# Deadbolt lock for house doors

**Who and why**
- For house builders, locksmiths and owners who want a second lock on an outside door: key outside, thumbturn inside.
- One boxed lock must suit the usual door preparations, set by hand before fitting, with nothing to swap.

**Volume and making**
- 200,000 a year.
- We are a general door-hardware maker. Machining, casting, forging, moulding, sheet-metal work, powder metal, heat treatment and finishing are in house or with regular suppliers. Standard hardware comes from catalogues.

**Must fit**
- Doors 35 to 45 mm thick, prepared to ANSI A156.115: cross bore 54 mm, edge bore 25.4 mm.
- Backsets 60.3 and 69.9 mm, each within 0.5 mm.
- Edge mortise 57.2 x 25.4 mm, corners R 6.4, screws 41.3 mm apart.

**Use**
- Bolt throw at least 25.4 mm; drawn in, at most 1 mm proud.
- Key comes out with the bolt in or thrown. The thumbturn works without it.
- Thumbturn effort at most 0.8 N m against 25 N of drag on the bolt.
- 100,000 cycles.
- At least 5,000 different keys, which any key shop can copy.

**Security and strength**
- The thrown bolt holds against 670 N on its end.
- Key and thumbturn stand 1.5 N m at either end of travel.
- No fixing can be reached from outside, and a wrench on the outer trim must not twist the lock off.
- The bolt resists a hacksaw in the door gap.

**Size and surroundings**
- At most 75 mm across and 30 mm out from the door, on either side.
- At most 600 g with keys, strike and screws.
- The outer face is rained on.

## Design

## What the brief turns into

The linkage has to live in a 27 mm radius and arrive through a 25.4 mm hole. The 670 N end push sizes the latch. The 1.5 N m sizes the key's drive. Fitting adds a load: 1 N m on an M5 screw pulls about 1/(0.2 x 0.005) = 1 kN.

## Four choices that shape the lock

| Question | Chosen | Rejected, and why |
|---|---|---|
| Holding the thrown bolt | Crank and links that pass dead centre | Crank pin in an upright slot: for the same throw and swing it needs a 16.4 mm arm, and 670 N then acts 10.1 mm from the hub's axis. That is 6.8 N m, so it needs a separate locking dog |
| Two backsets | Telescopic latch, set by a twist | Hub shifted in a longer case: the case would reach 33.3 mm from the bore's middle, and the bore ends at 27 |
| Key to bolt | Tailpiece with free play | Rigid tailpiece: the key would stand at 104 degrees with the bolt thrown, and be trapped |
| Outer trim | Cone that spins on a fixed insert | Fixed cone: 300 N on a 300 mm wrench is 90 N m, or 3.8 kN sideways on each through screw |

## Throw and deadlock

A 17.5 mm crank swings 104 degrees and pushes two 7.5 mm links, which move the actuator 25.8 mm. Dead centre comes about 3 degrees before the end. The links then land on the actuator's bar, so an end push cannot turn the hub back. The push reaches the hub as 670/cos 32° = 790 N toward its axis. On two 8.45 mm journals in 1.2 mm plates that is 39 MPa. The crank pin's 2.5 mm ends see 80 MPa in shear, and the 2.5/1.5 mm coupling pin 107 MPa.

A leaf spring under a cam on the hub snaps it to either end. The nose has a 2.5 mm radius and pushes the leaf 1.6 mm down.

The bolt is 19.4 mm high and 14 mm across its flats. Thrown, 8 mm stays behind the door's edge. Its flats run in the faceplate and its round heel in the tube, while the actuator's 8.8 mm rod floats in a 9.2 mm bore. Two loose 2.5 mm hardened rollers lie in 2.7 mm bores. They start 8.7 mm behind the bolt's face and run past the door gap, so a saw meets hard bars that turn under it.

## Twisting between 60.3 and 69.9

The inner tube slides in a sleeve. Two lugs on the tube sit in U-shaped tracks whose legs are 9.6 mm apart. Twisting the faceplate 33 degrees takes the lugs into the long run, and turns the coupling pin into a matching slot in the rod. Two sprung flaps on the tube hold the setting. One of them also catches the bolt during the change, so bolt and housing move together and the throw stays the same. Once screwed to the door, the faceplate cannot twist.

## Key, pins and free play

Six depths, with neighbours at most four steps apart, give 1,106 keys with four pins and 6,306 with five. Five it is, on the common house-key section. Three driver lengths keep the stacks nearly equal.

A stop pin in the plug pushes the tailpiece's ear, which has 189 degrees of free swing. The hub needs 104, so the key can go home after throwing the bolt, and the thumbturn moves the tailpiece while the plug stays locked. The same pin locks the plug nut in one of eight notches. On a 0.75 mm pitch each step is 0.09 mm, fine enough to set 0.1 mm of end play.

## Clamping doors of 35 to 45

The cylinder reaches 32 mm behind its face. Wholly outside the door it would break the 30 mm limit, so 8 mm goes into the cross bore. On a 35 mm door that leaves 4.9 mm to the latch case. M5 x 55 screws from the inside enter the cylinder's bosses by 17 to 7 mm. The tailpiece enters the thumbturn by 16 to 6 mm.

The insert under the cone carries the clamping. It is hollow: filling it would add about 27 cm³ of zinc, or 180 g, and break the mass limit.

## Materials and processes at 200,000 a year

| Pieces | Material | Process, and what it asks |
|---|---|---|
| Guard collar, face cap, rose cover | Stainless 304 | Draw, pierce, polish: one thickness, round corners |
| Inner tube | Stainless 304 | Deep draw, left half hard; lugs bent out after fitting |
| Sleeve, backing dish | Steel DC01 | Draw, pierce, zinc plate |
| Faceplate, strike | Steel DC01 | Press or blank, nickel plate |
| Tailpiece | Steel DC01 | Stamp, bend, case-harden |
| Case half and cover, back plate, clamp plate | Steel S355 | Stamp or press, zinc plate |
| Cylinder body, insert, bolt, actuator, thumbturn | Zinc | Die cast: draft, cored hollows; drill where fits matter |
| Crank hub | Sintered steel | Press, sinter, harden: walls of 1.5 mm |
| Links, leaf spring | Spring steel | Stamp from hard strip |
| Plug, nut, tumbler pins | Brass C360 | Turn; broach keyway and notches |
| Keys, spring cover | Brass C260 | Blank; groove and code the keys |
| Pivot pins; stop pin | C10C; stainless 420 | Cold-head; harden the stop pin only |
| Coil springs | Stainless 304 | Coil |

Bought: through screws, wood screws, needle rollers, spring pin, curved washer and retaining ring.

## Building it from the linkage outward

1. Rivet the links to actuator and hub. Lay leaf spring and linkage in the case half, close the cover and stake it.
2. Stake the case into the sleeve. Pass the tube through the back plate into the sleeve, then bend out its lugs and form its flaps.
3. Load the rollers, slide the bolt on the rod, drive the coupling pin through the access holes and eyelet the faceplate on.
4. Cap the cylinder; add plug, pins, springs and cover, then stop pin, tailpiece and nut.
5. Roll the collar's rim under the insert.
6. Stack dish, clamp plate and rose cover, and clip in the thumbturn.

## Verdicts

| Target | Verdict |
|---|---|
| Throw 25.4 | Not yet met: 25.8 nominal, but an estimated 25.2 with all play taken up (0.2 at the coupling pin, 0.2 at the lugs, about 0.2 in the linkage), so the fits must tighten or the crank grow |
| At most 1 mm proud | Met: 0.6, about 0.8 with play |
| Backsets | Met: legs 9.6 apart, 0.2 play |
| Bores | Met: the case's far end lies within 26.0 of the cross bore's middle, against 27; the case passes a 24.2 circle, against 25.4 |
| Mortise, screw spacing | Met: 57.2 x 25.4, R 6.4; 41.3 |
| Doors 35 to 45 | Met: at least 7 mm of screw and 6 mm of tailpiece |
| Key out at both ends; thumbturn free | Met: 189 degrees against 104 |
| 0.8 N m | To be tested: 25 N x 18.6 mm = 0.47, about 0.55 with spring and friction |
| 100,000 cycles | To be tested: leaf estimated at 280 to 810 MPa each stroke |
| 5,000 keys, copied anywhere | Met: 6,306, common section |
| 670 N | To be tested: hub and pins have margin, the tube's lugs are unproven; their bearing and bending must be worked out before release |
| 1.5 N m | To be tested: 1,500/(0.27 x 5 x 1.5²) = 490 MPa in the tailpiece, which relies on its hard skin. Untreated DC01 yields at no more than about 160 in shear, so first settle the case depth by calculation, or choose a stronger steel |
| No outside fixing | Met: screws inside |
| Wrench | To be tested: the cone spins and the cylinder's face is level with its nose, but a hard grip may pinch the 0.5 mm sheet onto the insert; if it does, the sheet must be thicker or the gap under it wider |
| Hacksaw | To be tested |
| 75 across, 30 out | Met: 64.2; 24 outside, 27 inside |
| 600 g | Met: about 500 |
| Rain | To be tested: resistant outer metals, but no seals |

Weak spots I accept, except the lugs, which stay open:
- The lugs stand only 0.7 mm into the sleeve's 0.8 mm wall.
- The tube's short flap, at an estimated 510 MPa, needs the half-hard temper.
- Near mid-stroke only friction holds the hub, with the bolt plainly half out.
- Without the key, the driver on the longest key pin crosses the joint by just 0.7 mm.
- The strike is a flat plate with no box; its 60 mm screws reach the stud.
- Only 1.35 mm of case is left between screw passage and guide slot. The screws push along that web, not into it.

design.py (build123d, millimetres) builds the pieces and their assembly, and ends with product, the parts list, where each made piece names the folder of its shop programs. Its other words: bodies: what moves as one, the first standing still; joins: how the copies of a body hold; joints: a tree, each at 0 in the pose drawn; stops: copies that meet at the end of a range; loops: pins that close a linkage; followers: pushed along until they touch; springs: their two ends; order: each copy with the way it comes from, and how far; show: about six seconds of the product at work; stands: false if it is held, hung or bolted down; mounted: what a wall, door or bench holds; beside: lies by the product; pushed: stays until it is moved on; bends: pressed aside as the other moves; limbs: a latch, tab or flap that bends as part of its piece; yearly: how many are made in a year; spec: the ratings, loads, sizes and flows of such a product; turn: leaves its place by turning. Part 1 of 2:

FILE: design.py
"""Single-cylinder deadbolt with a twist-adjustable latch.

Sizes are in the lock's frame: origin in the middle of the cross bore, x away from the door's edge, y up, z to the outside.
A profile is a list of corners, (r, z) or (x, y), with a third number where the corner is rounded.
"""
from math import asin, atan, copysign, cos, degrees, radians, sin, sqrt, tan

from build123d import *


def polar(r, angle):
    return r * cos(radians(angle)), r * sin(radians(angle))


# Door preparation to ANSI A156.115
BACKSET, LONG_BACKSET, CROSS_BORE = 60.3, 69.9, 54
SHIFT = LONG_BACKSET - BACKSET
GAP = 26
DROP = 6.3  # plug, hub and thumbturn lie this far below the middle
SCREW_D, SCREW_L, SCREW_PITCH, SCREW_HEAD, SCREW_HOLE = 5, 55, 0.8, 9.2, 5.5  # DIN 966 M5
SCREWS = [(side * 23.5 / 2, -3) for side in (-1, 1)]
PLAY = 0.2  # between stamped or cast faces that run on each other
POINT = tan(radians(31))  # rise of a 118 degree drill point per mm of radius

# Guard collar and its insert; z runs outward from the door
TRIM_R, TRIM_T = 63.5 / 2, 0.5
COLLAR_H, NOSE_R, MOUTH_R, SKIRT_H = 24, 20.7, 17, 2.4
LEDGE_Z, LEDGE_HOLE = 20.2, 32.6  # under the cylinder's head
COLLAR = [(0, LEDGE_Z), (MOUTH_R, LEDGE_Z, 0.5), (MOUTH_R, COLLAR_H, 1), (NOSE_R, COLLAR_H, 1.5), (TRIM_R, SKIRT_H, 2)]
LIP_R, LIP_Z = 30, 0.3  # rolled loosely under the insert
ROLLED_SKIRT, OPEN_SKIRT = [(TRIM_R, LIP_Z, 1.2), (LIP_R, LIP_Z)], [(TRIM_R, -1)]
INSERT_R, INSERT_WALL, INSERT_FLOOR, SPIGOT_R, SPIGOT_H = 31, 2.2, 2.8, CROSS_BORE / 2 - 0.3, 1.5

# Cylinder; z runs outward from its face
CAP_D, CAP_EDGE, CAP_HOLE, CAP_HOLE_EDGE, FLANGE_D, DISH_D, DISH_Y = 33.4, 0.8, 14.4, 0.35, 13.8, 7, -2.7
KEYWAY = [(-0.65, 2.8), (-0.65, -1.3), (0.25, -2.2), (0.25, -2.6), (-0.65, -3.5), (-0.65, -7.5), (1.55, -7.5),
          (1.55, -5.25), (0.55, -5.1), (0.55, -4.1), (1.55, -3.95), (1.55, -1.3), (0.65, -0.4), (0.65, 2.8)]  # for the common five-pin house key, 8.5 x 2
HEAD_H, CRIMP, BODY_L, BARREL_D, BORE, DRAFT = 3.5, 0.6, 25.5, 16.5, 12.7, 0.8
BOSS_D, BOSS_L, WEB_W, TAP_L, TROUGH_L = 8, 32, 5, 12, 14.5
TOWER_W, SEAT_Y, RIB_H, COVER_W, COVER_T = 6.4, 12.5, 1.5, 4, 0.5
HEAD_R, COVER_L = CAP_D / 2 - TRIM_T, BODY_L - HEAD_H - PLAY
CAP = [(0, 0), (CAP_D / 2, 0, CAP_EDGE), (CAP_D / 2, -HEAD_H)]
PLUG_D, PLUG_L, FLANGE_H = BORE - 0.06, 29, 1.8
THREAD_D, THREAD_PITCH, THREAD_L, THREAD_Z = 12, 0.75, 4.3, -24
PLUG = [(0, 0), (FLANGE_D / 2 - 0.7, 0), (FLANGE_D / 2, -0.5), (FLANGE_D / 2, -FLANGE_H), (PLUG_D / 2, -FLANGE_H),
        (PLUG_D / 2, THREAD_Z + 0.3), (THREAD_D / 2, THREAD_Z), (THREAD_D / 2, 0.5 - PLUG_L), (THREAD_D / 2 - 0.5, -PLUG_L), (0, -PLUG_L)]
NUT_D, NUT_L, NUT_WALL, NUT_HOLE, NOTCHES, NOTCH_W, END_PLAY = 15.5, 6.4, 1.2, 6.2, 8, 1.6, 0.1
NUT, NUT_TAP_L = (NUT_D, NUT_L, 0.3), 4
STOP_X, STOP_D, STOP_L, STOP_NOSE, STOP_TAIL, STOP_BORE = -3.95, 2.4, 7, 1.4, 5.6, 2.5
STOP_SPRING_D, STOP_SPRING_COILS, STOP_SPRING_FREE, STOP_SPRING_L = 2.2, 14, 9, 7
STOP_Z = NUT_WALL - NUT_L - END_PLAY - BODY_L
STOP_BORE_L = PLUG_L + STOP_Z + STOP_L + STOP_SPRING_L
STOP_TRAVEL = STOP_SPRING_L - STOP_TAIL + (STOP_BORE - STOP_NOSE) / 2 * POINT
TAIL_W, TAIL_T, TAIL_L, TAIL_POINT, TAIL_BEND, EAR_R = 5, 1.5, 38, 1, 0.75, 5.3
EAR_HEEL = TAIL_T / 2 + TAIL_BEND
LOST_MOTION = 180 + 2 * degrees(asin((EAR_HEEL - STOP_D / 2) / -STOP_X))

# Tumblers and key; heights are above the plug's axis
PIN_D, PIN_BORE, PIN_EDGE, PIN_CROWN, DRIVER_EDGE = 2.9, 3, 0.7, 1, 0.2
TOWER_BORE = PIN_BORE + END_PLAY  # covers the plug's bore whether the key pushes the plug in or pulls it out
PIN_REST, SHEAR, STACK = -1.5, 6.3, 11.4
PIN_BORE_L = PLUG_D / 2 - PIN_REST - ((PIN_BORE - PIN_D) / 2 + PIN_EDGE) * POINT
PIN_PLACES = [6.3 + 3.8 * k for k in range(5)]
PIN_LENGTHS = {depth: 3.5 + 0.6 * depth for depth in range(1, 7)}
SHORT, MEDIUM, LONG = 2, 4, 6  # a driver goes with the key pin of this depth and of the one before
CODE = [4, 6, 2, 4, 6]  # each lock has its own: six depths, with neighbours at most four apart, give 6300 keys
CUTS = [(x, SHEAR - PIN_LENGTHS[depth]) for x, depth in zip(PIN_PLACES, CODE)]
SPRING_D, SPRING_WIRE, SPRING_COILS, SPRING_FREE = 2.8, 0.25, 14, 11.5
SPRING_L = SEAT_Y + DROP - PIN_REST - STACK
KEY_T, KEY_SIDE, KEY_BACK, KEY_TOP, KEY_L, KEY_RAMP, CUT_W = 2, -0.55, -6.15, 2.35, 27, 4.5, 2
BOW, BOW_NECK, BOW_HOLE, BOW_HOLE_X, KEY_MIDDLE = 22, 4, 4.5, -20.5, (KEY_TOP + KEY_BACK) / 2
KEY_WEB, RUN_OUT = 0.45, -0.5
KEY_SLOTS, KEY_VEES = [(1, 3), (-4.6, 1.5)], [(-0.45, 0.5, 1), (-2.4, KEY_WEB, -1)]  # y and width; y and z of the root, and side

# Rose and thumbturn; z runs from the door into the room
ROSE_H, ROSE_LIP, BACKING_T = 11, 32.1, 0.8
ROSE = [(0, ROSE_H), (TRIM_R, ROSE_H, 2), (TRIM_R, 1.3, 2), (ROSE_LIP, 0.2)]
CLAMP_D, CLAMP_T, NEST_D, NEST_SINK = 50, 3, 7, 9.6
FLOOR_Z, BACKING_R = ROSE_H - TRIM_T - CLAMP_T - BACKING_T, TRIM_R - TRIM_T - PLAY
BACKING = [(0, FLOOR_Z), (24.5, FLOOR_Z, 2.5), (26.5, 0, 2.4), (BACKING_R, 0, 1.6), (BACKING_R, 4.5, 0.8), (BACKING_R + 3, 4.5)]
STEM_D, STEM_L, SOCKET_L, SOCKET_MOUTH = 9, 19, 26, 0.8
STEM_BEARING, STEM_HOLE = STEM_D + PLAY, STEM_D + 0.8
BASE_D, BASE_H, WING_L, WING_W, WING_H = 14, 2, 34, 5.5, 16
WASHER_D, WASHER_HOLE, WASHER_T, WASHER_GAP = 15, 9.4, 0.2, 0.7  # 1.2 high when free: it presses with 5 N
CLIP_GROOVE, CLIP_D, CLIP_T = 8, 16, 1  # DIN 6799 8
CLIP_Z = FLOOR_Z - ROSE_H - WASHER_GAP - CLIP_T

# Front of the latch; z runs the way that the bolt is thrown
FACE_W, FACE_H, FACE_R, FACE_T = 25.4, 57.2, 6.4, 1  # for the 1 x 2 1/4 inch mortise of ANSI A156.115
FIXINGS, SINK_D, FIXING_D = [(0, side * 41.3 / 2) for side in (-1, 1)], 8.4, 4.5  # for No. 8 wood screws
TRAY_H, TRAY_T, TRAY_EDGE, TRAY_MIDDLE, TRAY_ENDS, PAD_Y, PRY_Y, PRY_W = 54, 0.6, 1, 1.2, 2, 10, 16.3, 7
TRAY_HOLE, NECK_HOLE, EYELET_D, EYELET_H, EYELET_STOCK = 22, 6.8, 7.8, 0.5, 0.8
STRIKE_T, STRIKE_HOLE, STRIKE_FIXING, STRIKE_SINK = 2, (16, 24, 6), 7.5, 10.1  # for No. 10 screws, which reach the stud
SLEEVE_R, SLEEVE_T, SLEEVE_L, SLEEVE_X = 11.3, 0.8, 31, -25.5
SLEEVE = [(0, 0), (SLEEVE_R, 0, 1.6), (SLEEVE_R, SLEEVE_L)]
LUG_X, LUG_W, TWIST = -37.3, 3.1, 33
LEG_W, LEG_TOP, RUN_Y = LUG_W + PLAY, 1.85, (-6.6, -3.8)
TAB_Y, TAB_L = 9, 1.4
TUBE_R, TUBE_T, TUBE_L, TUBE_X = SLEEVE_R - SLEEVE_T - PLAY / 2, 0.6, 32.6, FACE_T - BACKSET
TUBE = [(TUBE_R, -TUBE_L), (TUBE_R, -TUBE_T, TUBE_T), (16, -TUBE_T)]
TUBE_BORE, TUBE_FLANGE = 2 * (TUBE_R - TUBE_T), (23.6, 26, 6)
LUG = [polar(TUBE_R, 15), (*polar(TUBE_R, 10), 0.5), (11.25, 1, 1.1), (11, 0, 0.5), (11.2, -0.4)]  # a tab of the wall, bent out into two ribs
LUG_Z, LUG_SLIT = TUBE_X - LUG_X, 6.9
FAR_LUG_Z = LUG_Z + 3
FLAP_ANGLE, FLAP_Y, FLAP_L, FLAP_BEND, SLIT_W = -26, 2.3, 10.4, 1.7, 1  # the sleeve bends a flap in by so many degrees while it is twisted
DETENT = [(FLAP_Y, LUG_Z + FLAP_L), (FLAP_Y, LUG_Z - 2), (-FLAP_Y, LUG_Z - 2), (-FLAP_Y, LUG_Z + FLAP_L)]
# The far flap's head then enters a notch in the bolt, or stands behind it if it is thrown, so that it follows the backset both ways
CATCH_Z, CATCH_W, NOTCH_R, NOTCH_ANGLE = -7.2, 2, 8.6, 132
CATCH = [(FLAP_Y, FAR_LUG_Z - FLAP_L), (FLAP_Y, CATCH_Z), (-5.4, CATCH_Z), (-5.4, CATCH_Z - CATCH_W), (-1.3, CATCH_Z - CATCH_W), (-1.3, FAR_LUG_Z - FLAP_L)]
SIDES = [(0, LUG_Z, DETENT), (180, FAR_LUG_Z, CATCH)]  # angle, lug and flap
BOLT_D, BOLT_W, BOLT_L, BOLT_PROUD, BOLT_PLAY = TUBE_BORE - PLAY, 14, 34.4, 0.6, 0.15
MARKS, MARK_D, HATCH, HATCH_BORDER = [(0, side * 5.9) for side in (-1, 1)], 2.6, 1, 1.3
BOLT_X = -BACKSET - BOLT_PROUD
HEEL_L, RECESS_D, RECESS_H = 6.2, 17.4, 0.9  # the round heel bears in the tube; its recess clears the case's tongues
HEEL_Z, RECESS_Z = HEEL_L - BOLT_L, RECESS_H - BOLT_L
ROD_BORE, ROD_BORE_L = 9.2, 26
ROLLER_D, ROLLER_L, ROLLER_BORE, ROLLER_BORE_L = 2.5, 23.8, 2.7, 25  # DIN 5402
ROLLERS = [(0, side * 6.9, RECESS_Z) for side in (-1, 1)]
COUPLING_D, COUPLING_BORE, COUPLING_L, COUPLING_X, COUPLING_ANGLE = 2.5, 1.5, 18, -30.5, 180 + TWIST  # ISO 8752 spring pin
ACCESS_D = 3.5  # the pin is driven in through sleeve and tube

# Case and linkage, greased; they pass the 25.4 edge bore with the bolt in or out
CASE_T, CASE_GAP, CASE_Y, CASE_END, CASE_BEND, FLANGE_TOP = 1.2, 6.8, 10.6, 20.5, 1, 4
PASSAGE_D = 5.3  # ISO 273 fine, so that the through screws share a push on the bolt with the sleeve
TONGUE_Y, TONGUE_STOCK, TENON_Y, TENON_W, TENON_STOCK = (3.1, 6.2), 1.6, -1.5, 4, 1
TENON_SLOT = (CASE_END - 0.05, CASE_END + CASE_T + 0.05, TENON_Y - TENON_W / 2 - 0.05, TENON_Y + TENON_W / 2 + 0.05)
HALF_END, COVER_END = CASE_END - CASE_BEND - CASE_T / 2, CASE_END + CASE_T + 2
CRANK_R, ARM_ANGLE, TURN = 17.5, 44, 104  # the last 3 degrees take crank and links past centre: the deadlock
EAR_ANGLE = -TURN / 2
HUB_HOLE, JOURNAL_D, CAM_R, CAM_TIP, OVERRUN = 8.6, 8.45, 5, 2.5, 2
CAM_FLANK = TURN / 2 + OVERRUN
ARM = [(0, -4.4), (10, -2.85, 10), (CRANK_R, -3.1), (16, 2.6), (12.6, 0.15, 3), (0, 3.6)]  # waisted to clear the screws
EYE_R, EYE_T, EYE_HOLE = 3.25, 2.6, 3.5  # on the arm and on the actuator
LINK_L, LINK_W, LINK_T, LINK_HOLE, LINK_Z = 7.5, 5.6, 1, 2.6, (EYE_T + PLAY) / 2
PIVOT_D, PIVOT_COLLAR, PIVOT_HEAD, PIVOT_HEAD_H, PIVOT_Y = 2.5, 3.4, 3.8, 0.6, 8


def linkage(turn):
    """The crank pin's x and y, the links' angle and the x of the actuator's pivot, with the hub turned so far."""
    x, y = polar(CRANK_R, ARM_ANGLE + turn)
    angle = degrees(asin((y - DROP - PIVOT_Y) / LINK_L))
    return x, y - DROP, angle, x - polar(LINK_L, angle)[0]


(CRANK_X, CRANK_Y, LINK_ANGLE, PIVOT_X), (_, _, KNEE_ANGLE, THROWN_X) = linkage(0), linkage(TURN)
THROW = PIVOT_X - THROWN_X
ROD_D, ROD_X, ROD_L, RUN_W, SEAT_W = 8.8, -25.8, 21, 2.8, 3.4  # the rod floats in the bolt, so that a push on the door goes into the tube
BAR_Y, BAR_TOP, BAR_T = 0.8, 8.2, 5.8
KNEE = [tuple(Vector(along, -LINK_W / 2).rotate(Axis.Z, KNEE_ANGLE) + (PIVOT_X, PIVOT_Y))[:2] for along in (4.6, 1.6)]  # thrown, the links land here
GUIDE = (PIVOT_X - 3.3, PIVOT_X + 0.3, 1.1, 3.6)  # a lug on each side of the actuator
GUIDE_SLOT = (GUIDE[0] - THROW - 0.3, GUIDE[1], GUIDE[2] - PLAY / 2, GUIDE[3] + PLAY / 2, 0.5)  # its rear end stops the bolt drawn in
LEAF_T, LEAF_W, LEAF_TAIL, LEAF_FLAT, LEAF_ARM, LEAF_ANGLE = 0.5, 6.2, 3.2, 7.5, 16.5, 14
LEAF_EAR, LEAF_EARS, LEAF_HOLE = 2, 9, 2.2
LEAF_FREE = -4  # free, its bends are so many degrees flatter: it presses with 8 N at the stops and 18 N on the cam's tip
LEAF_LOW = -DROP - (CAM_R - CAM_TIP) / cos(radians(CAM_FLANK)) * cos(radians(TURN / 2)) - CAM_TIP - LEAF_T
LEAF_RUN, LEAF_RISE = polar(LEAF_ARM, LEAF_ANGLE)
LEAF = [(-LEAF_FLAT - LEAF_RUN, LEAF_LOW + LEAF_RISE), (-LEAF_FLAT, LEAF_LOW, 2.5), (LEAF_FLAT, LEAF_LOW, 2.5), (LEAF_FLAT + LEAF_RUN, LEAF_LOW + LEAF_RISE)]
LEAF_PIVOT = tuple(Vector(LEAF_EAR / 2, sqrt(LEAF_HOLE ** 2 - LEAF_EAR ** 2) / 2).rotate(Axis.Z, -LEAF_ANGLE) + LEAF[0])[:2]
SILL_Y, LEAF_SLOT_Z = LEAF_LOW + (CASE_END - LEAF_FLAT) * tan(radians(LEAF_ANGLE)), CASE_T + (CASE_GAP + LEAF_W - PLAY) / 2 - LEAF_TAIL

UP = (Align.CENTER, Align.CENTER, Align.MIN)
DOWN = (Align.CENTER, Align.CENTER, Align.MAX)


def span(x0, x1, y0, y1, r=0):
    """The profile of a rectangle."""
    return [(x0, y0, r), (x1, y0, r), (x1, y1, r), (x0, y1, r)]


def outline(profile):
    """The face inside a profile."""
    with BuildSketch(mode=Mode.PRIVATE) as face:
        Polygon(*[corner[:2] for corner in profile], align=None)
        for x, y, r in [corner for corner in profile if any(corner[2:])]:
            fillet(face.vertices().sort_by_distance((x, y))[0], r)
    return face.sketch


def wall(profile, t, side):
    """The section of a sheet that lies on one side of a profile."""
    t, points, far = t if side == Side.LEFT else -t, [Vector(corner[:2]) for corner in profile], []
    normals = [(b - a).normalized().rotate(Axis.Z, 90) for a, b in zip(points, points[1:])]
    for corner, point, m, n in zip(profile, points, normals[:1] + normals, normals + normals[-1:]):
        x, y, _ = point + (m + n) * t / (1 + m.dot(n))
        far.insert(0, (x, y, *[r - t * copysign(1, m.cross(n).Z) for r in corner[2:]]))
    return outline(profile + far)


def revolved(section):
    """A half section turned about z."""
    with BuildPart(mode=Mode.PRIVATE) as solid:
        with BuildSketch(Plane.XZ):
            add(section)
        revolve()
    return solid.part


def drilled(d, depth):
    """A blind hole down from z = 0, with the drill's point."""
    return revolved(outline([(0, 1), (0, -depth - d / 2 * POINT), (d / 2, -depth), (d / 2, 1)]))


def ring(d, bore, height):
    return revolved(outline(span(bore / 2, d / 2, 0, height)))


def pin_profile(d, length, edge):
    return [(0, 0), (d / 2 - edge, 0), (d / 2, edge), (d / 2, length - edge), (d / 2 - edge, length), (0, length)]


def pin(d, length, edge):
    return revolved(outline(pin_profile(d, length, edge)))


def dimpled(sheet, t, places, mouth, hole, depth=None):
    """A sheet with 90 degree countersinks pressed into it, their floors not yet pierced; with a depth, each is drawn on into a neck."""
    floor, lean = hole / 2 + 0.1, t * tan(radians(22.5))
    knee = floor - mouth / 2
    bottom = -depth if depth else knee - t - 0.1
    with BuildPart(mode=Mode.PRIVATE) as pressed:
        add(sheet)
        with Locations(places):
            add(revolved(outline([(0, -t), (0, bottom), (floor + t, bottom), (floor + t, knee - lean), (mouth / 2 + lean, -t)])))
            add(revolved(outline([(0, 0), (0, bottom + t), (floor, bottom + t), (floor, knee), (mouth / 2, 0)])), mode=Mode.SUBTRACT)
    return pressed.part


# ---------------------------------------------------------------- outside

def make_guard_collar(rolled=True):
    with BuildPart() as collar:
        add(revolved(wall(COLLAR + (ROLLED_SKIRT if rolled else OPEN_SKIRT), TRIM_T, Side.RIGHT)))
        Hole(LEDGE_HOLE / 2)
    return collar.part


def body_section():
    """Barrel, pin tower and screw bosses"""
    with BuildSketch(mode=Mode.PRIVATE) as section:
        with Locations((0, -DROP)):
            Circle(BARREL_D / 2)
        add(outline(span(-TOWER_W / 2, TOWER_W / 2, 0, SEAT_Y + RIB_H + 0.4)))
        with Locations(SCREWS):
            Circle(BOSS_D / 2)
        for x, y in SCREWS:
            SlotCenterPoint((x / 2, (y - DROP) / 2), (x, y), WEB_W)
        fillet(section.vertices().filter_by(lambda v: v.Y < SEAT_Y and abs(v.X) < SCREWS[1][0]), 0.5)
    return section.sketch


def make_collar_insert():  # carries the clamping load, so that the collar spins free
    step, lean = TRIM_R - INSERT_R, (TRIM_R - NOSE_R) / (COLLAR_H - SKIRT_H)
    pocket, pad = MOUTH_R + step, LEDGE_HOLE / 2 - 0.3
    top, seat, gutter, under = COLLAR_H - TRIM_T - 0.1, COLLAR_H - HEAD_H, LEDGE_Z - step, LIP_Z + TRIM_T + 0.1

    def cone(z, inset=0, r=0):
        return INSERT_R - (z - SKIRT_H) * lean - inset, z, r

    with BuildPart() as insert:
        with BuildSketch(Plane.XZ):
            add(outline([(0, seat), (0, seat - INSERT_FLOOR), cone(seat - INSERT_FLOOR, INSERT_WALL, 1.5), cone(10, INSERT_WALL, 3),
                         (SPIGOT_R - 1.5, -SPIGOT_H), (SPIGOT_R - 0.1, -SPIGOT_H), (SPIGOT_R, 0, 0.4), (LIP_R - 0.6, 0), (LIP_R - 0.4, under),
                         (INSERT_R - 0.1, under, 0.5), cone(SKIRT_H), cone(top, 0, 1), (pocket + 0.1, top, 0.5), (pocket - 0.1, gutter, 0.5),
                         (pad + 0.1, gutter, 0.4), (pad, seat)]))
        revolve()
        with BuildSketch(Plane.XY.offset(seat)):
            offset(body_section(), PLAY)
        extrude(amount=-INSERT_FLOOR, mode=Mode.SUBTRACT)
    return insert.part


def cylinder_head(inset, bevelled=True):
    """The cap's outside, or the head in it. The cap's rim is crimped onto four bevels at the rear"""
    r = CAP_D / 2 - inset
    with BuildPart(mode=Mode.PRIVATE) as head:
        add(revolved(outline([(0, -inset), (0, -HEAD_H), (r, -HEAD_H), (r, -inset, CAP_EDGE - inset)])))
        if bevelled:
            with BuildSketch(Plane.XY.offset(-HEAD_H)):
                Rectangle(2 * (r - CRIMP), 2 * (r - CRIMP), 45)
            extrude(amount=HEAD_H, taper=-25, mode=Mode.INTERSECT)
    return head.part


def make_face_cap(crimped=True):
    with BuildPart() as cap:
        add(cylinder_head(0, crimped))
        add(cylinder_head(TRIM_T, crimped), mode=Mode.SUBTRACT)
        with Locations((0, -DROP)):
            Hole(CAP_HOLE / 2)
        fillet(cap.edges(Select.LAST).sort_by(Axis.Z)[-1], CAP_HOLE_EDGE)
    return cap.part


def trough(height=BOSS_D):
    """Beyond its thread, a through screw runs on in an open trough, through which the tap's chips leave too"""
    with BuildPart(mode=Mode.PRIVATE) as room:
        with BuildSketch(Plane.XZ.offset(SCREW_HOLE / 2)):
            add(outline(span(-SCREW_HOLE / 2, SCREW_HOLE / 2, 0, TROUGH_L)))
        extrude(amount=-height, taper=-2)
        fillet(room.edges().filter_by(Axis.Z).group_by(Axis.Y)[0], SCREW_D / 2)
        fillet(room.edges().filter_by(Axis.Z, reverse=True).filter_by(lambda e: e.center().Y < height - SCREW_D), 0.4)
    return room.part

def make_cylinder_body(staked=True, machined=True):
    channel, lip, over = (COVER_W + PLAY) / 2, SEAT_Y + COVER_T, 0.6
    with BuildPart() as body:
        add(cylinder_head(TRIM_T))
        with BuildSketch(Plane.XY.offset(-HEAD_H)):
            add(body_section())
        extrude(amount=HEAD_H - BODY_L, taper=DRAFT)
        fillet(body.faces().filter_by(Plane.XY).sort_by(Axis.Z)[1].inner_wires().edges(), 0.3)
        with Locations([(x, y, -BODY_L) for x, y in SCREWS]):
            Cone(*[BOSS_D / 2 - (z - HEAD_H) * tan(radians(DRAFT)) for z in (BOSS_L, BODY_L)], BOSS_L - BODY_L, align=DOWN)
        with BuildSketch(Plane.XY.offset(-HEAD_H)):  # channel for the spring cover, between two ribs that are staked over it
            add(outline(span(-TOWER_W, TOWER_W, lip + over if staked else SEAT_Y + RIB_H, CAP_D)))
            add(outline(span(-channel, channel, SEAT_Y, lip if staked else CAP_D)))
            add(outline(span(over - channel, channel - over, SEAT_Y, CAP_D)))
        extrude(amount=-BODY_L, mode=Mode.SUBTRACT)
        with Locations((0, -DROP)):
            Hole(FLANGE_D / 2 + PLAY, FLANGE_H)
        with Locations([(x, y, TAP_L - BOSS_L) for x, y in SCREWS]):
            add(trough(), mode=Mode.SUBTRACT)
        if machined:
            with Locations((0, -DROP)):
                Hole(BORE / 2)
            with Locations([(x, y, -BOSS_L) for x, y in SCREWS]):
                Cylinder(SCREW_D / 2, TAP_L + 1, align=UP, mode=Mode.SUBTRACT)
            with Locations([Location((0, SEAT_Y, END_PLAY / 2 - z), (90, 0, 0)) for z in PIN_PLACES]):
                Cylinder(TOWER_BORE / 2, SEAT_Y + DROP, align=UP, mode=Mode.SUBTRACT)
    return body.part


def make_plug():
    with BuildPart() as plug:
        add(revolved(outline(PLUG)))
        with Locations((0, DISH_Y)):  # lead-in for the key
            add(drilled(DISH_D, 0), mode=Mode.SUBTRACT)
        with Locations([Location((0, PLUG_D / 2, -z), (-90, 0, 0)) for z in PIN_PLACES]):
            add(drilled(PIN_BORE, PIN_BORE_L), mode=Mode.SUBTRACT)
        with Locations(Location((STOP_X, 0, -PLUG_L), (180, 0, 0))):
            add(drilled(STOP_BORE, STOP_BORE_L), mode=Mode.SUBTRACT)
        with BuildSketch():
            add(outline(KEYWAY))
        extrude(amount=-PLUG_L, mode=Mode.SUBTRACT)
    return plug.part


def key_pin_profile(depth):
    length = PIN_LENGTHS[depth]
    return pin_profile(PIN_D, length, PIN_EDGE)[:3] + [(PIN_D / 2, length, PIN_CROWN), (0, length)]


def make_key_pin(depth):  # its tip rides on the key, its rounded top leads it into the tower
    return revolved(outline(key_pin_profile(depth)))


def driver_profile(depth):
    return pin_profile(PIN_D, STACK - PIN_LENGTHS[depth], DRIVER_EDGE)


def make_driver_pin(depth):  # makes its key pin up to the height of a stack
    return revolved(outline(driver_profile(depth)))


def make_pin_spring():
    return ring(SPRING_D, SPRING_D - 2 * SPRING_WIRE, SPRING_L)


def make_spring_cover():
    with BuildPart() as cover:
        with BuildSketch():
            RectangleRounded(COVER_W, COVER_L, COVER_T)
        extrude(amount=COVER_T)
    return cover.part


def make_stop_spring():
    return ring(STOP_SPRING_D, STOP_SPRING_D - 2 * SPRING_WIRE, STOP_SPRING_L)


def stop_pin_profile():
    r, end = STOP_NOSE / 2, STOP_L + STOP_TAIL
    return [(0, -NUT_WALL), (r, -NUT_WALL), (r, 0), *pin_profile(STOP_D, STOP_L, 0.2)[1:-1], (r, STOP_L), (r, end), (0, end)]


def make_stop_pin():  # its nose locks the nut, its flank drives the tailpiece's ear, its tail stops it in the bore
    return revolved(outline(stop_pin_profile()))


def nut_opening():
    with BuildSketch(mode=Mode.PRIVATE) as opening:
        Circle(NUT_HOLE / 2)
        with PolarLocations(0, NOTCHES // 2, angular_range=180):
            SlotCenterToCenter(-2 * STOP_X, NOTCH_W)
    return opening.sketch


def make_plug_nut():
    with BuildPart() as nut:
        add(pin(*NUT))
        with Locations((0, 0, NUT_L)):
            Hole((THREAD_D - THREAD_PITCH) / 2, NUT_L - NUT_WALL)
            Hole(THREAD_D / 2, NUT_TAP_L)
        extrude(nut_opening(), NUT_WALL, mode=Mode.SUBTRACT)
    return nut.part


def ear():
    with BuildSketch(mode=Mode.PRIVATE) as segment:
        Circle(EAR_R)
        add(outline(span(EAR_HEEL, 2 * EAR_R, -EAR_R, EAR_R)), mode=Mode.INTERSECT)
        fillet(segment.vertices(), 0.6)
    return segment.sketch


def make_tailpiece():
    with BuildPart() as tailpiece:
        with BuildSketch(Plane.XZ):
            add(wall([(-TAIL_T / 2, -TAIL_L), (-TAIL_T / 2, 0, TAIL_BEND + TAIL_T), (EAR_R / 2, 0)], TAIL_T, Side.RIGHT))
        extrude(amount=TAIL_W / 2, both=True)
        chamfer(tailpiece.edges().filter_by(Axis.X).group_by(Axis.Z)[0], TAIL_POINT)
        extrude(ear(), -TAIL_T)
    return tailpiece.part


def key_blank():
    with BuildSketch(mode=Mode.PRIVATE) as blank:
        add(outline([(0, KEY_BACK), (KEY_L - 2.5, KEY_BACK), (KEY_L, KEY_BACK + 2.5),
                     (KEY_L, KEY_TOP - KEY_RAMP), (KEY_L - KEY_RAMP, KEY_TOP), (0, KEY_TOP)]))
        with Locations((-BOW_NECK, KEY_MIDDLE)):  # the shoulder stops on the plug's face
            RectangleRounded(2 * BOW_NECK, 12.5, 1)
        with Locations((-BOW_NECK - BOW / 2, KEY_MIDDLE)):
            RectangleRounded(BOW, BOW, 7)
        with Locations((BOW_HOLE_X, KEY_MIDDLE)):
            Circle(BOW_HOLE / 2, mode=Mode.SUBTRACT)
    return blank.sketch


def make_key():
    with BuildPart() as key:
        with BuildSketch(Plane.XY.offset(KEY_SIDE)):
            add(key_blank())
            with Locations(CUTS):
                Polygon((-CUT_W / 2, 0), (CUT_W / 2, 0), (CUT_W / 2 + 4, 4), (-CUT_W / 2 - 4, 4), align=None, mode=Mode.SUBTRACT)
        extrude(amount=KEY_T)
        with BuildSketch(Plane.XY.offset(KEY_WEB)):
            for y, width in KEY_SLOTS:
                SlotCenterPoint((KEY_L, y), (RUN_OUT, y), width)
        extrude(amount=KEY_T, mode=Mode.SUBTRACT)
        for y, z, side in KEY_VEES:
            with BuildSketch(Plane.YZ.offset(RUN_OUT)):
                add(outline([(y, z), (y + KEY_T, z + side * KEY_T), (y - KEY_T, z + side * KEY_T)]))
            extrude(amount=2 * KEY_L, mode=Mode.SUBTRACT)
            with BuildSketch(Plane.YZ.offset(RUN_OUT)):
                add(outline([(y, z), (y + KEY_T, z + side * KEY_T), (y, z + side * KEY_T)]))
            revolve(axis=Axis((RUN_OUT, y, z), (0, 0, 1)), revolution_arc=180, mode=Mode.SUBTRACT)
    return key.part


# ---------------------------------------------------------------- inside

def rose_dimples(shell):
    return dimpled(shell, TRIM_T, [(x, y, ROSE_H) for x, y in SCREWS], SCREW_HEAD, SCREW_HOLE)


def make_rose_cover():
    with BuildPart() as rose:
        add(rose_dimples(revolved(wall(ROSE, TRIM_T, Side.RIGHT))))
        split(bisect_by=Plane.XY.offset(ROSE[-1][1]))
        with Locations(SCREWS):
            Hole(SCREW_HOLE / 2)
        with Locations((0, -DROP)):
            Hole(STEM_HOLE / 2)
    return rose.part


def make_clamp_plate():  # carries the screws' pull from the cover's dimples out to the dish's wall, and bears the thumbturn
    with BuildPart() as plate:
        Cylinder(CLAMP_D / 2, CLAMP_T, align=UP)
        with Locations([(x, y, CLAMP_T) for x, y in SCREWS]):
            CounterSinkHole(NEST_D / 2, NEST_SINK / 2, counter_sink_angle=90)
        with Locations((0, -DROP)):
            Hole(STEM_BEARING / 2)
    return plate.part


def make_backing_dish():
    with BuildPart() as dish:
        with BuildSketch(Plane.XZ):
            add(wall(BACKING, BACKING_T, Side.LEFT))
            Rectangle(2 * BACKING_R, 2 * ROSE_H, mode=Mode.INTERSECT)  # pinch-trimmed rim
        revolve()
        with Locations(SCREWS):
            Hole(SCREW_HOLE / 2 + PLAY)
        with Locations((0, -DROP)):
            Hole(STEM_HOLE / 2)
    return dish.part


def tail_socket():
    """The blind socket in the stem, with a flared mouth that finds the tailpiece"""
    with BuildPart(mode=Mode.PRIVATE) as socket:
        for z, grow in ((SOCKET_L, 0), (2 * SOCKET_MOUTH, 0.25), (0, SOCKET_MOUTH + 0.25)):
            with BuildSketch(Plane.XY.offset(z - STEM_L)):
                RectangleRounded(TAIL_W + 2 * (PLAY + grow), TAIL_T + 2 * (PLAY + grow), 0.3 + grow)
        loft(ruled=True)
        with Locations((0, 0, -STEM_L)):  # a round middle stiffens the core that forms it
            Cone(2.1, 1.5, SOCKET_L, align=UP)
    return socket.part


def make_thumbturn():
    with BuildPart() as turn:
        with BuildSketch(Plane.XY.offset(BASE_H)):
            SlotOverall(WING_L, WING_W, EAR_ANGLE)
        extrude(amount=WING_H, taper=3)
        crown = [(0, 0), (WING_L / 2 + 1, 0), (WING_L / 2 + 1, WING_H / 2), (WING_L / 4, WING_H, 20), (0, WING_H)]
        add(revolved(outline(crown)), mode=Mode.INTERSECT)
        fillet(turn.edges(Select.NEW), 1.2)
        add(revolved(outline([(0, -STEM_L), (STEM_D / 2, -STEM_L), (STEM_D / 2, 0, 0.3), (BASE_D / 2, 0), (BASE_D / 2, BASE_H),
                              (BASE_D / 2 - 1, BASE_H + 6, 2), (0, BASE_H + 7)])))
        with Locations((0, 0, CLIP_Z)):
            add(ring(BASE_D, CLIP_GROOVE, CLIP_T + 0.1), mode=Mode.SUBTRACT)
        add(tail_socket(), mode=Mode.SUBTRACT)
    return turn.part


def make_wave_washer():  # bowed between the dish and the retaining ring
    rise = WASHER_GAP - WASHER_T
    bow = (WASHER_D ** 2 / 4 + rise ** 2) / (2 * rise)
    with BuildPart() as washer:
        with BuildSketch(Plane.XZ), Locations((0, bow + WASHER_T)):
            Circle(bow + WASHER_T)
            Circle(bow, mode=Mode.SUBTRACT)
        extrude(amount=WASHER_D, both=True)
        add(ring(WASHER_D, WASHER_HOLE, 2 * WASHER_GAP), mode=Mode.INTERSECT)
    return washer.part


def make_retaining_ring():
    with BuildPart() as clip:
        add(ring(CLIP_D, CLIP_GROOVE, CLIP_T))
        with Locations((CLIP_D / 2, 0)):
            Box(CLIP_D, CLIP_GROOVE - 1, CLIP_T, align=UP, mode=Mode.SUBTRACT)
    return clip.part


def screw(d, length, head, crown, tip):  # countersunk, with a cross recess; tip: its radius and length
    with BuildPart() as solid:
        top = [(head / 4, crown, head - 1)] if crown else []
        add(revolved(outline([(0, crown), (0, -length), (tip[0], -length), (d / 2, tip[1] - length), (d / 2, (d - head) / 2), (head / 2, 0), *top])))
        with BuildSketch(Plane.XZ, Plane.YZ):
            Polygon((-0.8, -1.8), (0.8, -1.8), (2.7, 1.3), (-2.7, 1.3), align=None)
        extrude(amount=0.5, both=True, mode=Mode.SUBTRACT)
    return solid.part


# ---------------------------------------------------------------- latch

def bolt_section(play=0):
    with BuildSketch(mode=Mode.PRIVATE) as section:
        Circle(BOLT_D / 2 + play)
        Rectangle(BOLT_W + 2 * play, 2 * BOLT_D, mode=Mode.INTERSECT)
        fillet(section.vertices(), 1 + play)
    return section.sketch


def coupling(origin):
    """The axis of the coupling pin, in a piece whose origin lies at this x."""
    return Plane((0, 0, origin - COUPLING_X), z_dir=polar(1, COUPLING_ANGLE))


def make_strike():
    with BuildPart() as strike:
        with BuildSketch():
            RectangleRounded(FACE_W, FACE_H, FACE_R)
            RectangleRounded(*STRIKE_HOLE, mode=Mode.SUBTRACT)
        extrude(amount=STRIKE_T)
        with Locations([(x, y, STRIKE_T) for x, y in FIXINGS]):
            CounterSinkHole(STRIKE_FIXING / 2, STRIKE_SINK / 2, counter_sink_angle=90)
    return strike.part


def make_faceplate(eyeleted=True):
    back = FACE_T + TRAY_ENDS
    with BuildPart() as plate:
        with BuildSketch():
            RectangleRounded(FACE_W, FACE_H, FACE_R)
            add(bolt_section(BOLT_PLAY), mode=Mode.SUBTRACT)
        extrude(amount=-FACE_T)
        add(dimpled(plate.part, FACE_T, FIXINGS, SINK_D, FIXING_D, back + (EYELET_H if eyeleted else EYELET_STOCK)), mode=Mode.REPLACE)
        with Locations(FIXINGS):
            Hole(FIXING_D / 2)
        if eyeleted:
            with Locations([(x, y, -back - EYELET_H) for x, y in FIXINGS]):
                add(ring(EYELET_D, FIXING_D, EYELET_H))
    return plate.part


def tray(inset, top=0):
    """The outside of the back plate, or its hollow: shallow in the middle, deeper at both ends."""
    ramp = [(PAD_Y + inset / 4, inset - TRAY_MIDDLE, 1.5 + inset), (PAD_Y + 1.5 + inset / 4, inset - TRAY_ENDS, 1.8 - inset),
            (TRAY_H, inset - TRAY_ENDS, 0), (TRAY_H, top, 0)]
    with BuildPart(mode=Mode.PRIVATE) as solid:
        with BuildSketch():
            RectangleRounded(FACE_W - 2 * inset, TRAY_H - 2 * inset, FACE_R - inset)
        extrude(amount=FACE_W, both=True)
        with BuildSketch(Plane.YZ):
            add(outline(ramp + [(-y, z, r) for y, z, r in ramp[::-1]]))
        extrude(amount=FACE_W, both=True, mode=Mode.INTERSECT)
        fillet(solid.edges().filter_by(lambda e: e.bounding_box().max.Z < -0.1 and e.length < FACE_W - 2), TRAY_EDGE - inset)
    return solid.part


def make_back_plate():
    with BuildPart() as plate:
        add(tray(0))
        add(tray(TRAY_T), mode=Mode.SUBTRACT)
        Hole(TRAY_HOLE / 2)
        with Locations(FIXINGS):
            Hole(NECK_HOLE / 2)
        with Locations((0, PRY_Y)):  # notches in the rim
            Box(FACE_W, PRY_W, TRAY_ENDS - TRAY_T, align=DOWN, mode=Mode.SUBTRACT)
    return plate.part


def slit(lug_z, flap):
    """The window round a flap and the cuts beside the lug above it, seen square to the flap."""
    root, tip, low = flap[0][1], flap[1][1], min(flap)[0]
    with BuildSketch(mode=Mode.PRIVATE) as cut:
        add(outline(span(low - SLIT_W, FLAP_Y + SLIT_W, *sorted((root, tip + copysign(SLIT_W, tip - root))))))
        add(outline(flap), mode=Mode.SUBTRACT)
        with Locations([(FLAP_Y, lug_z + side * (LUG_W + SLIT_W) / 2) for side in (-1, 1)]):
            Rectangle(LUG_SLIT - FLAP_Y, SLIT_W, align=(Align.MIN, Align.CENTER))
    return cut.sketch


def hump(lug_z, flap, inset):
    """The outside of the hump on a flap, or its hollow: ramped below, and as much higher toward the tip as the flap bends."""
    r, (edge, root) = TUBE_R - inset, flap[-1]
    (r0, z0), (r1, z1) = ((r + PLAY / 2 + abs(z - root) * tan(radians(FLAP_BEND)), z) for z in (lug_z - 1.1, lug_z + 1.1))
    foot = Vector(polar(TUBE_R, degrees(asin(edge / TUBE_R)))) - (inset, 0)
    with BuildPart(mode=Mode.PRIVATE) as solid:
        add(revolved(outline([(r0 - 0.7, z0 - 0.7), (r0, z0, 0.6), (r1, z1, 0.6), (r1 - 0.7, z1 + 0.7)])))
        with BuildSketch():
            add(outline([(0, edge), (foot.X, edge), (foot.X + 1.2, edge + 1.2), (foot.X + 1.2, FLAP_Y), (0, FLAP_Y)]))
        extrude(amount=-TUBE_L, mode=Mode.INTERSECT)
    return solid.part


def make_inner_tube(formed=True):
    with BuildPart() as tube:
        add(revolved(wall(TUBE, TUBE_T, Side.LEFT)))
        fillet(tube.faces().sort_by(Axis.Z)[0].outer_wire().edges(), 0.3)
        with BuildSketch():  # the flange keys into the back plate
            RectangleRounded(*TUBE_FLANGE)
        extrude(amount=-TUBE_L, mode=Mode.INTERSECT)
        with Locations(coupling(TUBE_X)):
            Cylinder(ACCESS_D / 2, SLEEVE_R, align=UP, mode=Mode.SUBTRACT)
        for angle, lug_z, flap in SIDES:
            with BuildSketch(Plane.YZ.rotated((0, 0, angle + FLAP_ANGLE))):
                add(slit(lug_z, flap))
            extrude(amount=SLEEVE_R, mode=Mode.SUBTRACT)
            if formed:
                add(hump(lug_z, flap, 0), rotation=(0, 0, angle + FLAP_ANGLE))
                add(hump(lug_z, flap, TUBE_T), rotation=(0, 0, angle + FLAP_ANGLE), mode=Mode.SUBTRACT)
                with BuildSketch(Plane.XY.offset(lug_z)):
                    Polygon((0, 0), polar(SLEEVE_R, -10), polar(SLEEVE_R, 14), align=None, rotation=angle)
                extrude(amount=LUG_W / 2, both=True, mode=Mode.SUBTRACT)
                with BuildSketch(Plane.XY.offset(lug_z)):
                    add(wall(LUG, TUBE_T, Side.RIGHT), rotation=angle)
                extrude(amount=LUG_W / 2, both=True)
    return tube.part


def track(lug_z):
    """The U-shaped track in the sleeve, one leg for each backset."""
    near = SLEEVE_X - TUBE_X + lug_z - LEG_W / 2
    far = near + SHIFT + LEG_W
    return [(y, z, 0.3) for y, z in [(RUN_Y[0], near), (LEG_TOP, near), (LEG_TOP, near + LEG_W), (RUN_Y[1], near + LEG_W),
                                     (RUN_Y[1], far - LEG_W), (LEG_TOP, far - LEG_W), (LEG_TOP, far), (RUN_Y[0], far)]]


def window():
    """The opening in the sleeve's end, for the actuator and the case's tongues; a sill keeps the lower two apart"""
    inner, outer, y = (CASE_GAP - PLAY) / 2, (CASE_GAP + PLAY) / 2 + CASE_T, TONGUE_Y[1] + PLAY / 2
    half = [(inner, -ROD_D / 2 - 2 * PLAY), (inner, -y), (outer, -y), (outer, y), (inner, y), (inner, TAB_Y)]
    return half + [(-x, y) for x, y in half[::-1]]

def make_sleeve():
    with BuildPart() as sleeve:
        add(revolved(wall(SLEEVE, SLEEVE_T, Side.LEFT)))
        for angle, lug_z, _ in SIDES:
            with BuildSketch(Plane.YZ.rotated((0, 0, angle))):
                add(outline(track(lug_z)))
            extrude(amount=SLEEVE_R, mode=Mode.SUBTRACT)
        with Locations(coupling(SLEEVE_X)):
            Cylinder(ACCESS_D / 2, 2 * SLEEVE_R, align=UP, mode=Mode.SUBTRACT)
        with BuildSketch():
            add(outline(window()))
        extrude(amount=SLEEVE_L, mode=Mode.SUBTRACT)
        with BuildSketch(Plane.YZ):  # the window's top edge is flanged out between the case halves, over the actuator
            add(outline(span(TAB_Y, TAB_Y + SLEEVE_T, -TAB_L, SLEEVE_T)))
        extrude(amount=(CASE_GAP - PLAY) / 2, both=True)
    return sleeve.part


def make_bolt(staked=True, machined=True):
    grid = [place.position.rotate(Axis.Z, 45) for place in GridLocations(HATCH, HATCH, 17, 17)]
    diamonds = [p for p in grid if abs(p.X) < BOLT_W / 2 - HATCH_BORDER and p.length < BOLT_D / 2 - HATCH_BORDER
                and all((p - mark).length > MARK_D / 2 + 0.6 * HATCH for mark in MARKS)]
    diamond = extrude(Rectangle(0.8 * HATCH, 0.8 * HATCH, 45), -0.12, taper=65)
    with BuildPart() as bolt:
        extrude(bolt_section(), HEEL_Z)
        fillet(bolt.edges().group_by(Axis.Z)[-1], 0.6)
        with Locations(MARKS):
            Cone(MARK_D / 2 - 0.4, MARK_D / 2, 0.4, align=DOWN, mode=Mode.SUBTRACT)
        add(revolved(outline([(0, RECESS_Z), (RECESS_D / 2, RECESS_Z), (RECESS_D / 2 + 0.1, -BOLT_L), (BOLT_D / 2, -BOLT_L, 0.3),
                              (BOLT_D / 2, HEEL_Z), (BOLT_D / 2 - 0.4, HEEL_Z + 0.3), (0, HEEL_Z + 0.6)])))
        with BuildSketch(Plane.XZ.rotated((0, 0, NOTCH_ANGLE))), Locations((NOTCH_R, BOLT_X - TUBE_X + CATCH_Z - CATCH_W / 2)):
            Polygon((0, -CATCH_W / 2), (2, -CATCH_W), (2, CATCH_W), (0, CATCH_W / 2), align=None)  # the catch's notch
        extrude(amount=BOLT_D / 2, both=True, mode=Mode.SUBTRACT)
        if machined:
            with Locations((0, 0, RECESS_Z)):
                add(drilled(ROD_BORE, ROD_BORE_L), rotation=(180, 0, 0), mode=Mode.SUBTRACT)
            with Locations(ROLLERS):
                add(drilled(ROLLER_BORE, ROLLER_BORE_L), rotation=(180, 0, 0), mode=Mode.SUBTRACT)
                if staked:  # a ring punch closes each mouth over its roller
                    add(ring(ROLLER_BORE, ROLLER_D - 0.4, 0.7))
                    Cylinder(ROLLER_BORE / 2 + 0.4, 0.3, align=UP, mode=Mode.SUBTRACT)
            with Locations(coupling(BOLT_X)):
                Hole(COUPLING_D / 2)
        with Locations(diamonds):  # cross-hatched face
            add(diamond, mode=Mode.SUBTRACT, clean=False)
    return bolt.part


def rod_slot(waist, swing=0):
    """A section of the drafted slot through the rod, in which the coupling pin can swing so far"""
    half = [(0, waist / 2), (ROD_D, waist / 2 + ROD_D * tan(radians(swing + 2))), (ROD_D, -waist / 2 - ROD_D * tan(radians(2)))]
    return outline(half + [(-x, -y) for x, y in half])


def make_actuator():
    across = Plane((0, 0, 0), x_dir=(0, 0, 1), z_dir=(-1, 0, 0))
    seat = extrude(across * rod_slot(SEAT_W, TWIST), ROD_D, both=True) & extrude(Plane.ZX * rod_slot(COUPLING_D + PLAY), ROD_D, both=True)
    with BuildPart() as actuator:
        with BuildSketch(across.offset(-ROD_X)):
            Circle(ROD_D / 2)
        extrude(amount=ROD_L)
        chamfer(actuator.edges().sort_by(Axis.X)[0], 1.5)
        with BuildSketch(across.offset(-COUPLING_X)):  # the slot's long run
            add(rod_slot(RUN_W))
        extrude(amount=SHIFT, mode=Mode.SUBTRACT)
        with Locations((COUPLING_X, 0), (COUPLING_X - SHIFT, 0)):  # a seat for each backset
            add(seat, mode=Mode.SUBTRACT)
        with BuildSketch():  # the bar, with a gusset to the rod
            add(outline([(ROD_X, KNEE[1][1]), (ROD_X, -ROD_D / 2), (ROD_X + 2, -ROD_D / 2, 2), (ROD_X + 8, BAR_Y, 3),
                         (PIVOT_X - 0.2, BAR_Y, 0.6), (*KNEE[0], 0.6), KNEE[1]]))
        extrude(amount=BAR_T / 2, both=True)
        with BuildSketch() as web:
            add(outline([(ROD_X, BAR_TOP, 1), (ROD_X, GUIDE[2]), (GUIDE[0], GUIDE[2]), KNEE[0], (PIVOT_X + 2.5, BAR_TOP)]))
            with Locations((PIVOT_X, PIVOT_Y)):
                Circle(EYE_R)
            fillet(web.vertices().filter_by(lambda v: v.Y > GUIDE[3] and v.X > 0), 0.5)
        extrude(amount=EYE_T / 2, both=True)
        extrude(outline(span(*GUIDE, 0.6)), CASE_GAP / 2 + CASE_T, both=True)
        with Locations((PIVOT_X, PIVOT_Y)):
            Hole(EYE_HOLE / 2)
        with Locations((ROD_X + 2, 1)):  # cored where rod and bar meet
            Hole(1.5)
    return actuator.part


def tongues(root, length):
    """The two tongues on a side of the case, with a lead at their tips"""
    tip = SLEEVE_X - SLEEVE_T - length
    return [outline([(root, side * TONGUE_Y[0]), (root, side * TONGUE_Y[1]), *[(tip, side * y, 0.6) for y in TONGUE_Y[::-1]]][::side]) for side in (-1, 1)]


def case_outline(end, tongue=TONGUE_STOCK):
    """A side of the case: the hub's bearing, two screw passages, the actuator's slot and a hole for the leaf spring's ear"""
    with BuildSketch(mode=Mode.PRIVATE) as plate:
        add(outline([(SLEEVE_X, CASE_Y, 0.6), (SLEEVE_X, -CASE_Y, 0.6), (end, -CASE_Y), (end, CASE_Y, 2)]))
        add(tongues(SLEEVE_X, tongue))
        with Locations((0, -DROP)):
            Circle(HUB_HOLE / 2 + CASE_T)
            Circle(HUB_HOLE / 2, mode=Mode.SUBTRACT)
        with Locations(SCREWS):
            Circle(PASSAGE_D / 2, mode=Mode.SUBTRACT)
        with Locations(LEAF_PIVOT):
            Circle(LEAF_HOLE / 2, mode=Mode.SUBTRACT)
        add(outline(span(*GUIDE_SLOT)), mode=Mode.SUBTRACT)
    return plate.sketch


def tongue_heads():
    """The ends of the tongues, spread outward inside the sleeve"""
    return Sketch() + tongues(SLEEVE_X - SLEEVE_T, TONGUE_STOCK / 2)


def make_case_half(staked=True):
    spread = 2 if staked else 1
    with BuildPart() as case:
        extrude(case_outline(HALF_END, TONGUE_STOCK / spread), CASE_T)
        with BuildSketch(Plane.XZ.offset(-FLANGE_TOP)):  # end flange, with a slot for the leaf spring and a tenon
            add(wall([(CASE_END - 2, CASE_T), (CASE_END, CASE_T, CASE_BEND), (CASE_END, CASE_T + CASE_GAP)], CASE_T, Side.RIGHT))
        extrude(amount=FLANGE_TOP + CASE_Y)
        with Locations((CASE_END, SILL_Y, LEAF_SLOT_Z)):
            Box(CASE_T, CASE_T, CASE_GAP, align=Align.MIN, mode=Mode.SUBTRACT)
        with Locations((CASE_END + CASE_T / 2, TENON_Y, 2 * CASE_T + CASE_GAP)):
            Box(CASE_T, TENON_W, CASE_T, align=DOWN)
            Box(CASE_T * spread, TENON_W, TENON_STOCK / spread, align=UP)
        if staked:
            extrude(tongue_heads(), CASE_T, (0, 0, -1))
    return case.part


def make_case_cover(staked=True):
    with BuildPart() as case:
        with BuildSketch():
            add(case_outline(COVER_END, TONGUE_STOCK / 2 if staked else TONGUE_STOCK))
            add(outline(span(*TENON_SLOT)), mode=Mode.SUBTRACT)
        extrude(amount=CASE_T)
        if staked:
            extrude(tongue_heads(), 2 * CASE_T, (0, 0, 1))
    return case.part


def hub_outlines():
    """Cam, arm and openings of the hub. The cam's flanks come level only beyond the stops, so the leaf spring snaps the hub against either."""
    with BuildSketch(mode=Mode.PRIVATE) as cam:
        Circle(CAM_R)
        add(outline([(0, 0), polar(CAM_R, -CAM_FLANK), (CAM_R / cos(radians(CAM_FLANK)), 0, CAM_TIP), polar(CAM_R, CAM_FLANK)]),
            rotation=270 - ARM_ANGLE - TURN / 2)
    with BuildSketch(mode=Mode.PRIVATE) as arm:
        add(outline(ARM))
        with Locations((CRANK_R, 0)):
            Circle(EYE_R)
    with BuildSketch(mode=Mode.PRIVATE) as openings:
        with PolarLocations(0, 2, EAR_ANGLE - ARM_ANGLE, 180):
            Rectangle(TAIL_W + PLAY, TAIL_T + PLAY)
        with Locations((CRANK_R, 0)):
            Circle(EYE_HOLE / 2)
    return cam.sketch, arm.sketch, openings.sketch


def make_crank_hub():
    (cam, arm, openings), half = hub_outlines(), (CASE_GAP - PLAY) / 2
    side = [(0, half), (CAM_R, half), (CAM_R + 0.4, EYE_T / 2, 0.4), (2 * CRANK_R, EYE_T / 2)]  # the arm swells into the cam
    with BuildPart() as hub:
        extrude(arm, half, both=True)
        add(revolved(outline(side + [(r, -z, *fillet_r) for r, z, *fillet_r in side[::-1]])), mode=Mode.INTERSECT)
        extrude(cam, half, both=True)
        Cylinder(JOURNAL_D / 2, CASE_GAP + 2 * CASE_T)
        extrude(openings, CASE_GAP, both=True, mode=Mode.SUBTRACT)
    return hub.part


def make_link():
    with BuildPart() as link:
        with BuildSketch():
            SlotCenterPoint((LINK_L / 2, 0), (LINK_L, 0), LINK_W)
            with Locations((0, 0), (LINK_L, 0)):
                Circle(LINK_HOLE / 2, mode=Mode.SUBTRACT)
        extrude(amount=LINK_T)
    return link.part


def pivot_profile(riveted=True):
    face = LINK_Z + LINK_T
    end = face + PIVOT_HEAD_H * (1 if riveted else (PIVOT_HEAD / PIVOT_D) ** 2)
    tail = [(PIVOT_D / 2, face), (PIVOT_HEAD / 2, face), (PIVOT_HEAD / 2, end, 0.3)] if riveted else [(PIVOT_D / 2, end, 0.2)]
    half = [(PIVOT_COLLAR / 2, LINK_Z, 0.2), (PIVOT_D / 2, LINK_Z), *tail, (0, end)]
    return [(r, -z, *edge) for r, z, *edge in half[::-1]] + half


def make_pivot_pin(riveted=True):  # its collar turns in an eye, and each end is riveted over a link
    return revolved(outline(pivot_profile(riveted)))


def make_leaf_spring():  # its ears turn in the sides of the case, its narrow tail slides in the end flange
    with BuildPart() as leaf:
        with BuildSketch():
            add(wall(LEAF, LEAF_T, Side.LEFT))
        extrude(amount=LEAF_W / 2, both=True)
        with Locations(Location(LEAF[0], -LEAF_ANGLE)):
            Box(LEAF_EAR, LEAF_T, LEAF_EARS, align=(Align.MIN, Align.MIN, Align.CENTER))
        with Locations((CASE_END - 1, 0, LEAF_W / 2 - LEAF_TAIL)):
            Box(LEAF_W, 4 * CASE_Y, LEAF_W, align=(Align.MIN, Align.CENTER, Align.MAX), mode=Mode.SUBTRACT)
    return leaf.part


# ---------------------------------------------------------------- assembly

KEY_X, KEY_Y = 21, 28
lock = Location((0, 0, ROSE_LIP), (90, 0, 0))
outer = lock * Pos(0, 0, GAP / 2)
cylinder = outer * Pos(0, 0, COLLAR_H)
core = cylinder * Pos(0, -DROP, 0)
inner = lock * Location((0, 0, -GAP / 2), (0, 180, 0))
stem = inner * Pos(0, -DROP, ROSE_H)
door_edge = lock * Location((-BACKSET, 0, 0), (0, -90, 0))
mortise = door_edge * Pos(0, 0, -FACE_T)
bolt_end = door_edge * Pos(0, 0, BOLT_PROUD)


def stacks(height, key_pin=None):
    """A place so high above the pins' tips in each bore, or in those with the key pin of one depth."""
    return [core * Location((0, PIN_REST + height, -z), (-90, 0, 0)) for z, depth in zip(PIN_PLACES, CODE) if key_pin in (depth, None)]


def lying_screw(d, length):
    """A wood screw that points along x, and lies on its head's rim and the root of its point."""
    tilt = atan(d / 2 / (length - 1.2 * d))
    return Location((0, 0, d * cos(tilt)), (0, degrees(tilt) - 90, 0)) * screw(d, length, 2 * d, 0, (0.04 * d, 1.2 * d))


if __name__ == "__main__":
    assembly = Compound(children=[
        outer * make_guard_collar(),  # Guard collar-1
        outer * make_collar_insert(),  # Collar insert-1
        cylinder * make_cylinder_body(),  # Cylinder body-1
        cylinder * make_face_cap(),  # Face cap-1
        core * make_plug(),  # Plug-1
        *[place * make_key_pin(SHORT) for place in stacks(0, SHORT)],  # Short key pin
        *[place * make_key_pin(MEDIUM) for place in stacks(0, MEDIUM)],  # Medium key pin
        *[place * make_key_pin(LONG) for place in stacks(0, LONG)],  # Long key pin
        *[place * make_driver_pin(SHORT) for place in stacks(PIN_LENGTHS[SHORT], SHORT)],  # Long driver pin
        *[place * make_driver_pin(MEDIUM) for place in stacks(PIN_LENGTHS[MEDIUM], MEDIUM)],  # Medium driver pin
        *[place * make_driver_pin(LONG) for place in stacks(PIN_LENGTHS[LONG], LONG)],  # Short driver pin
        *[place * make_pin_spring() for place in stacks(STACK)],  # Pin spring
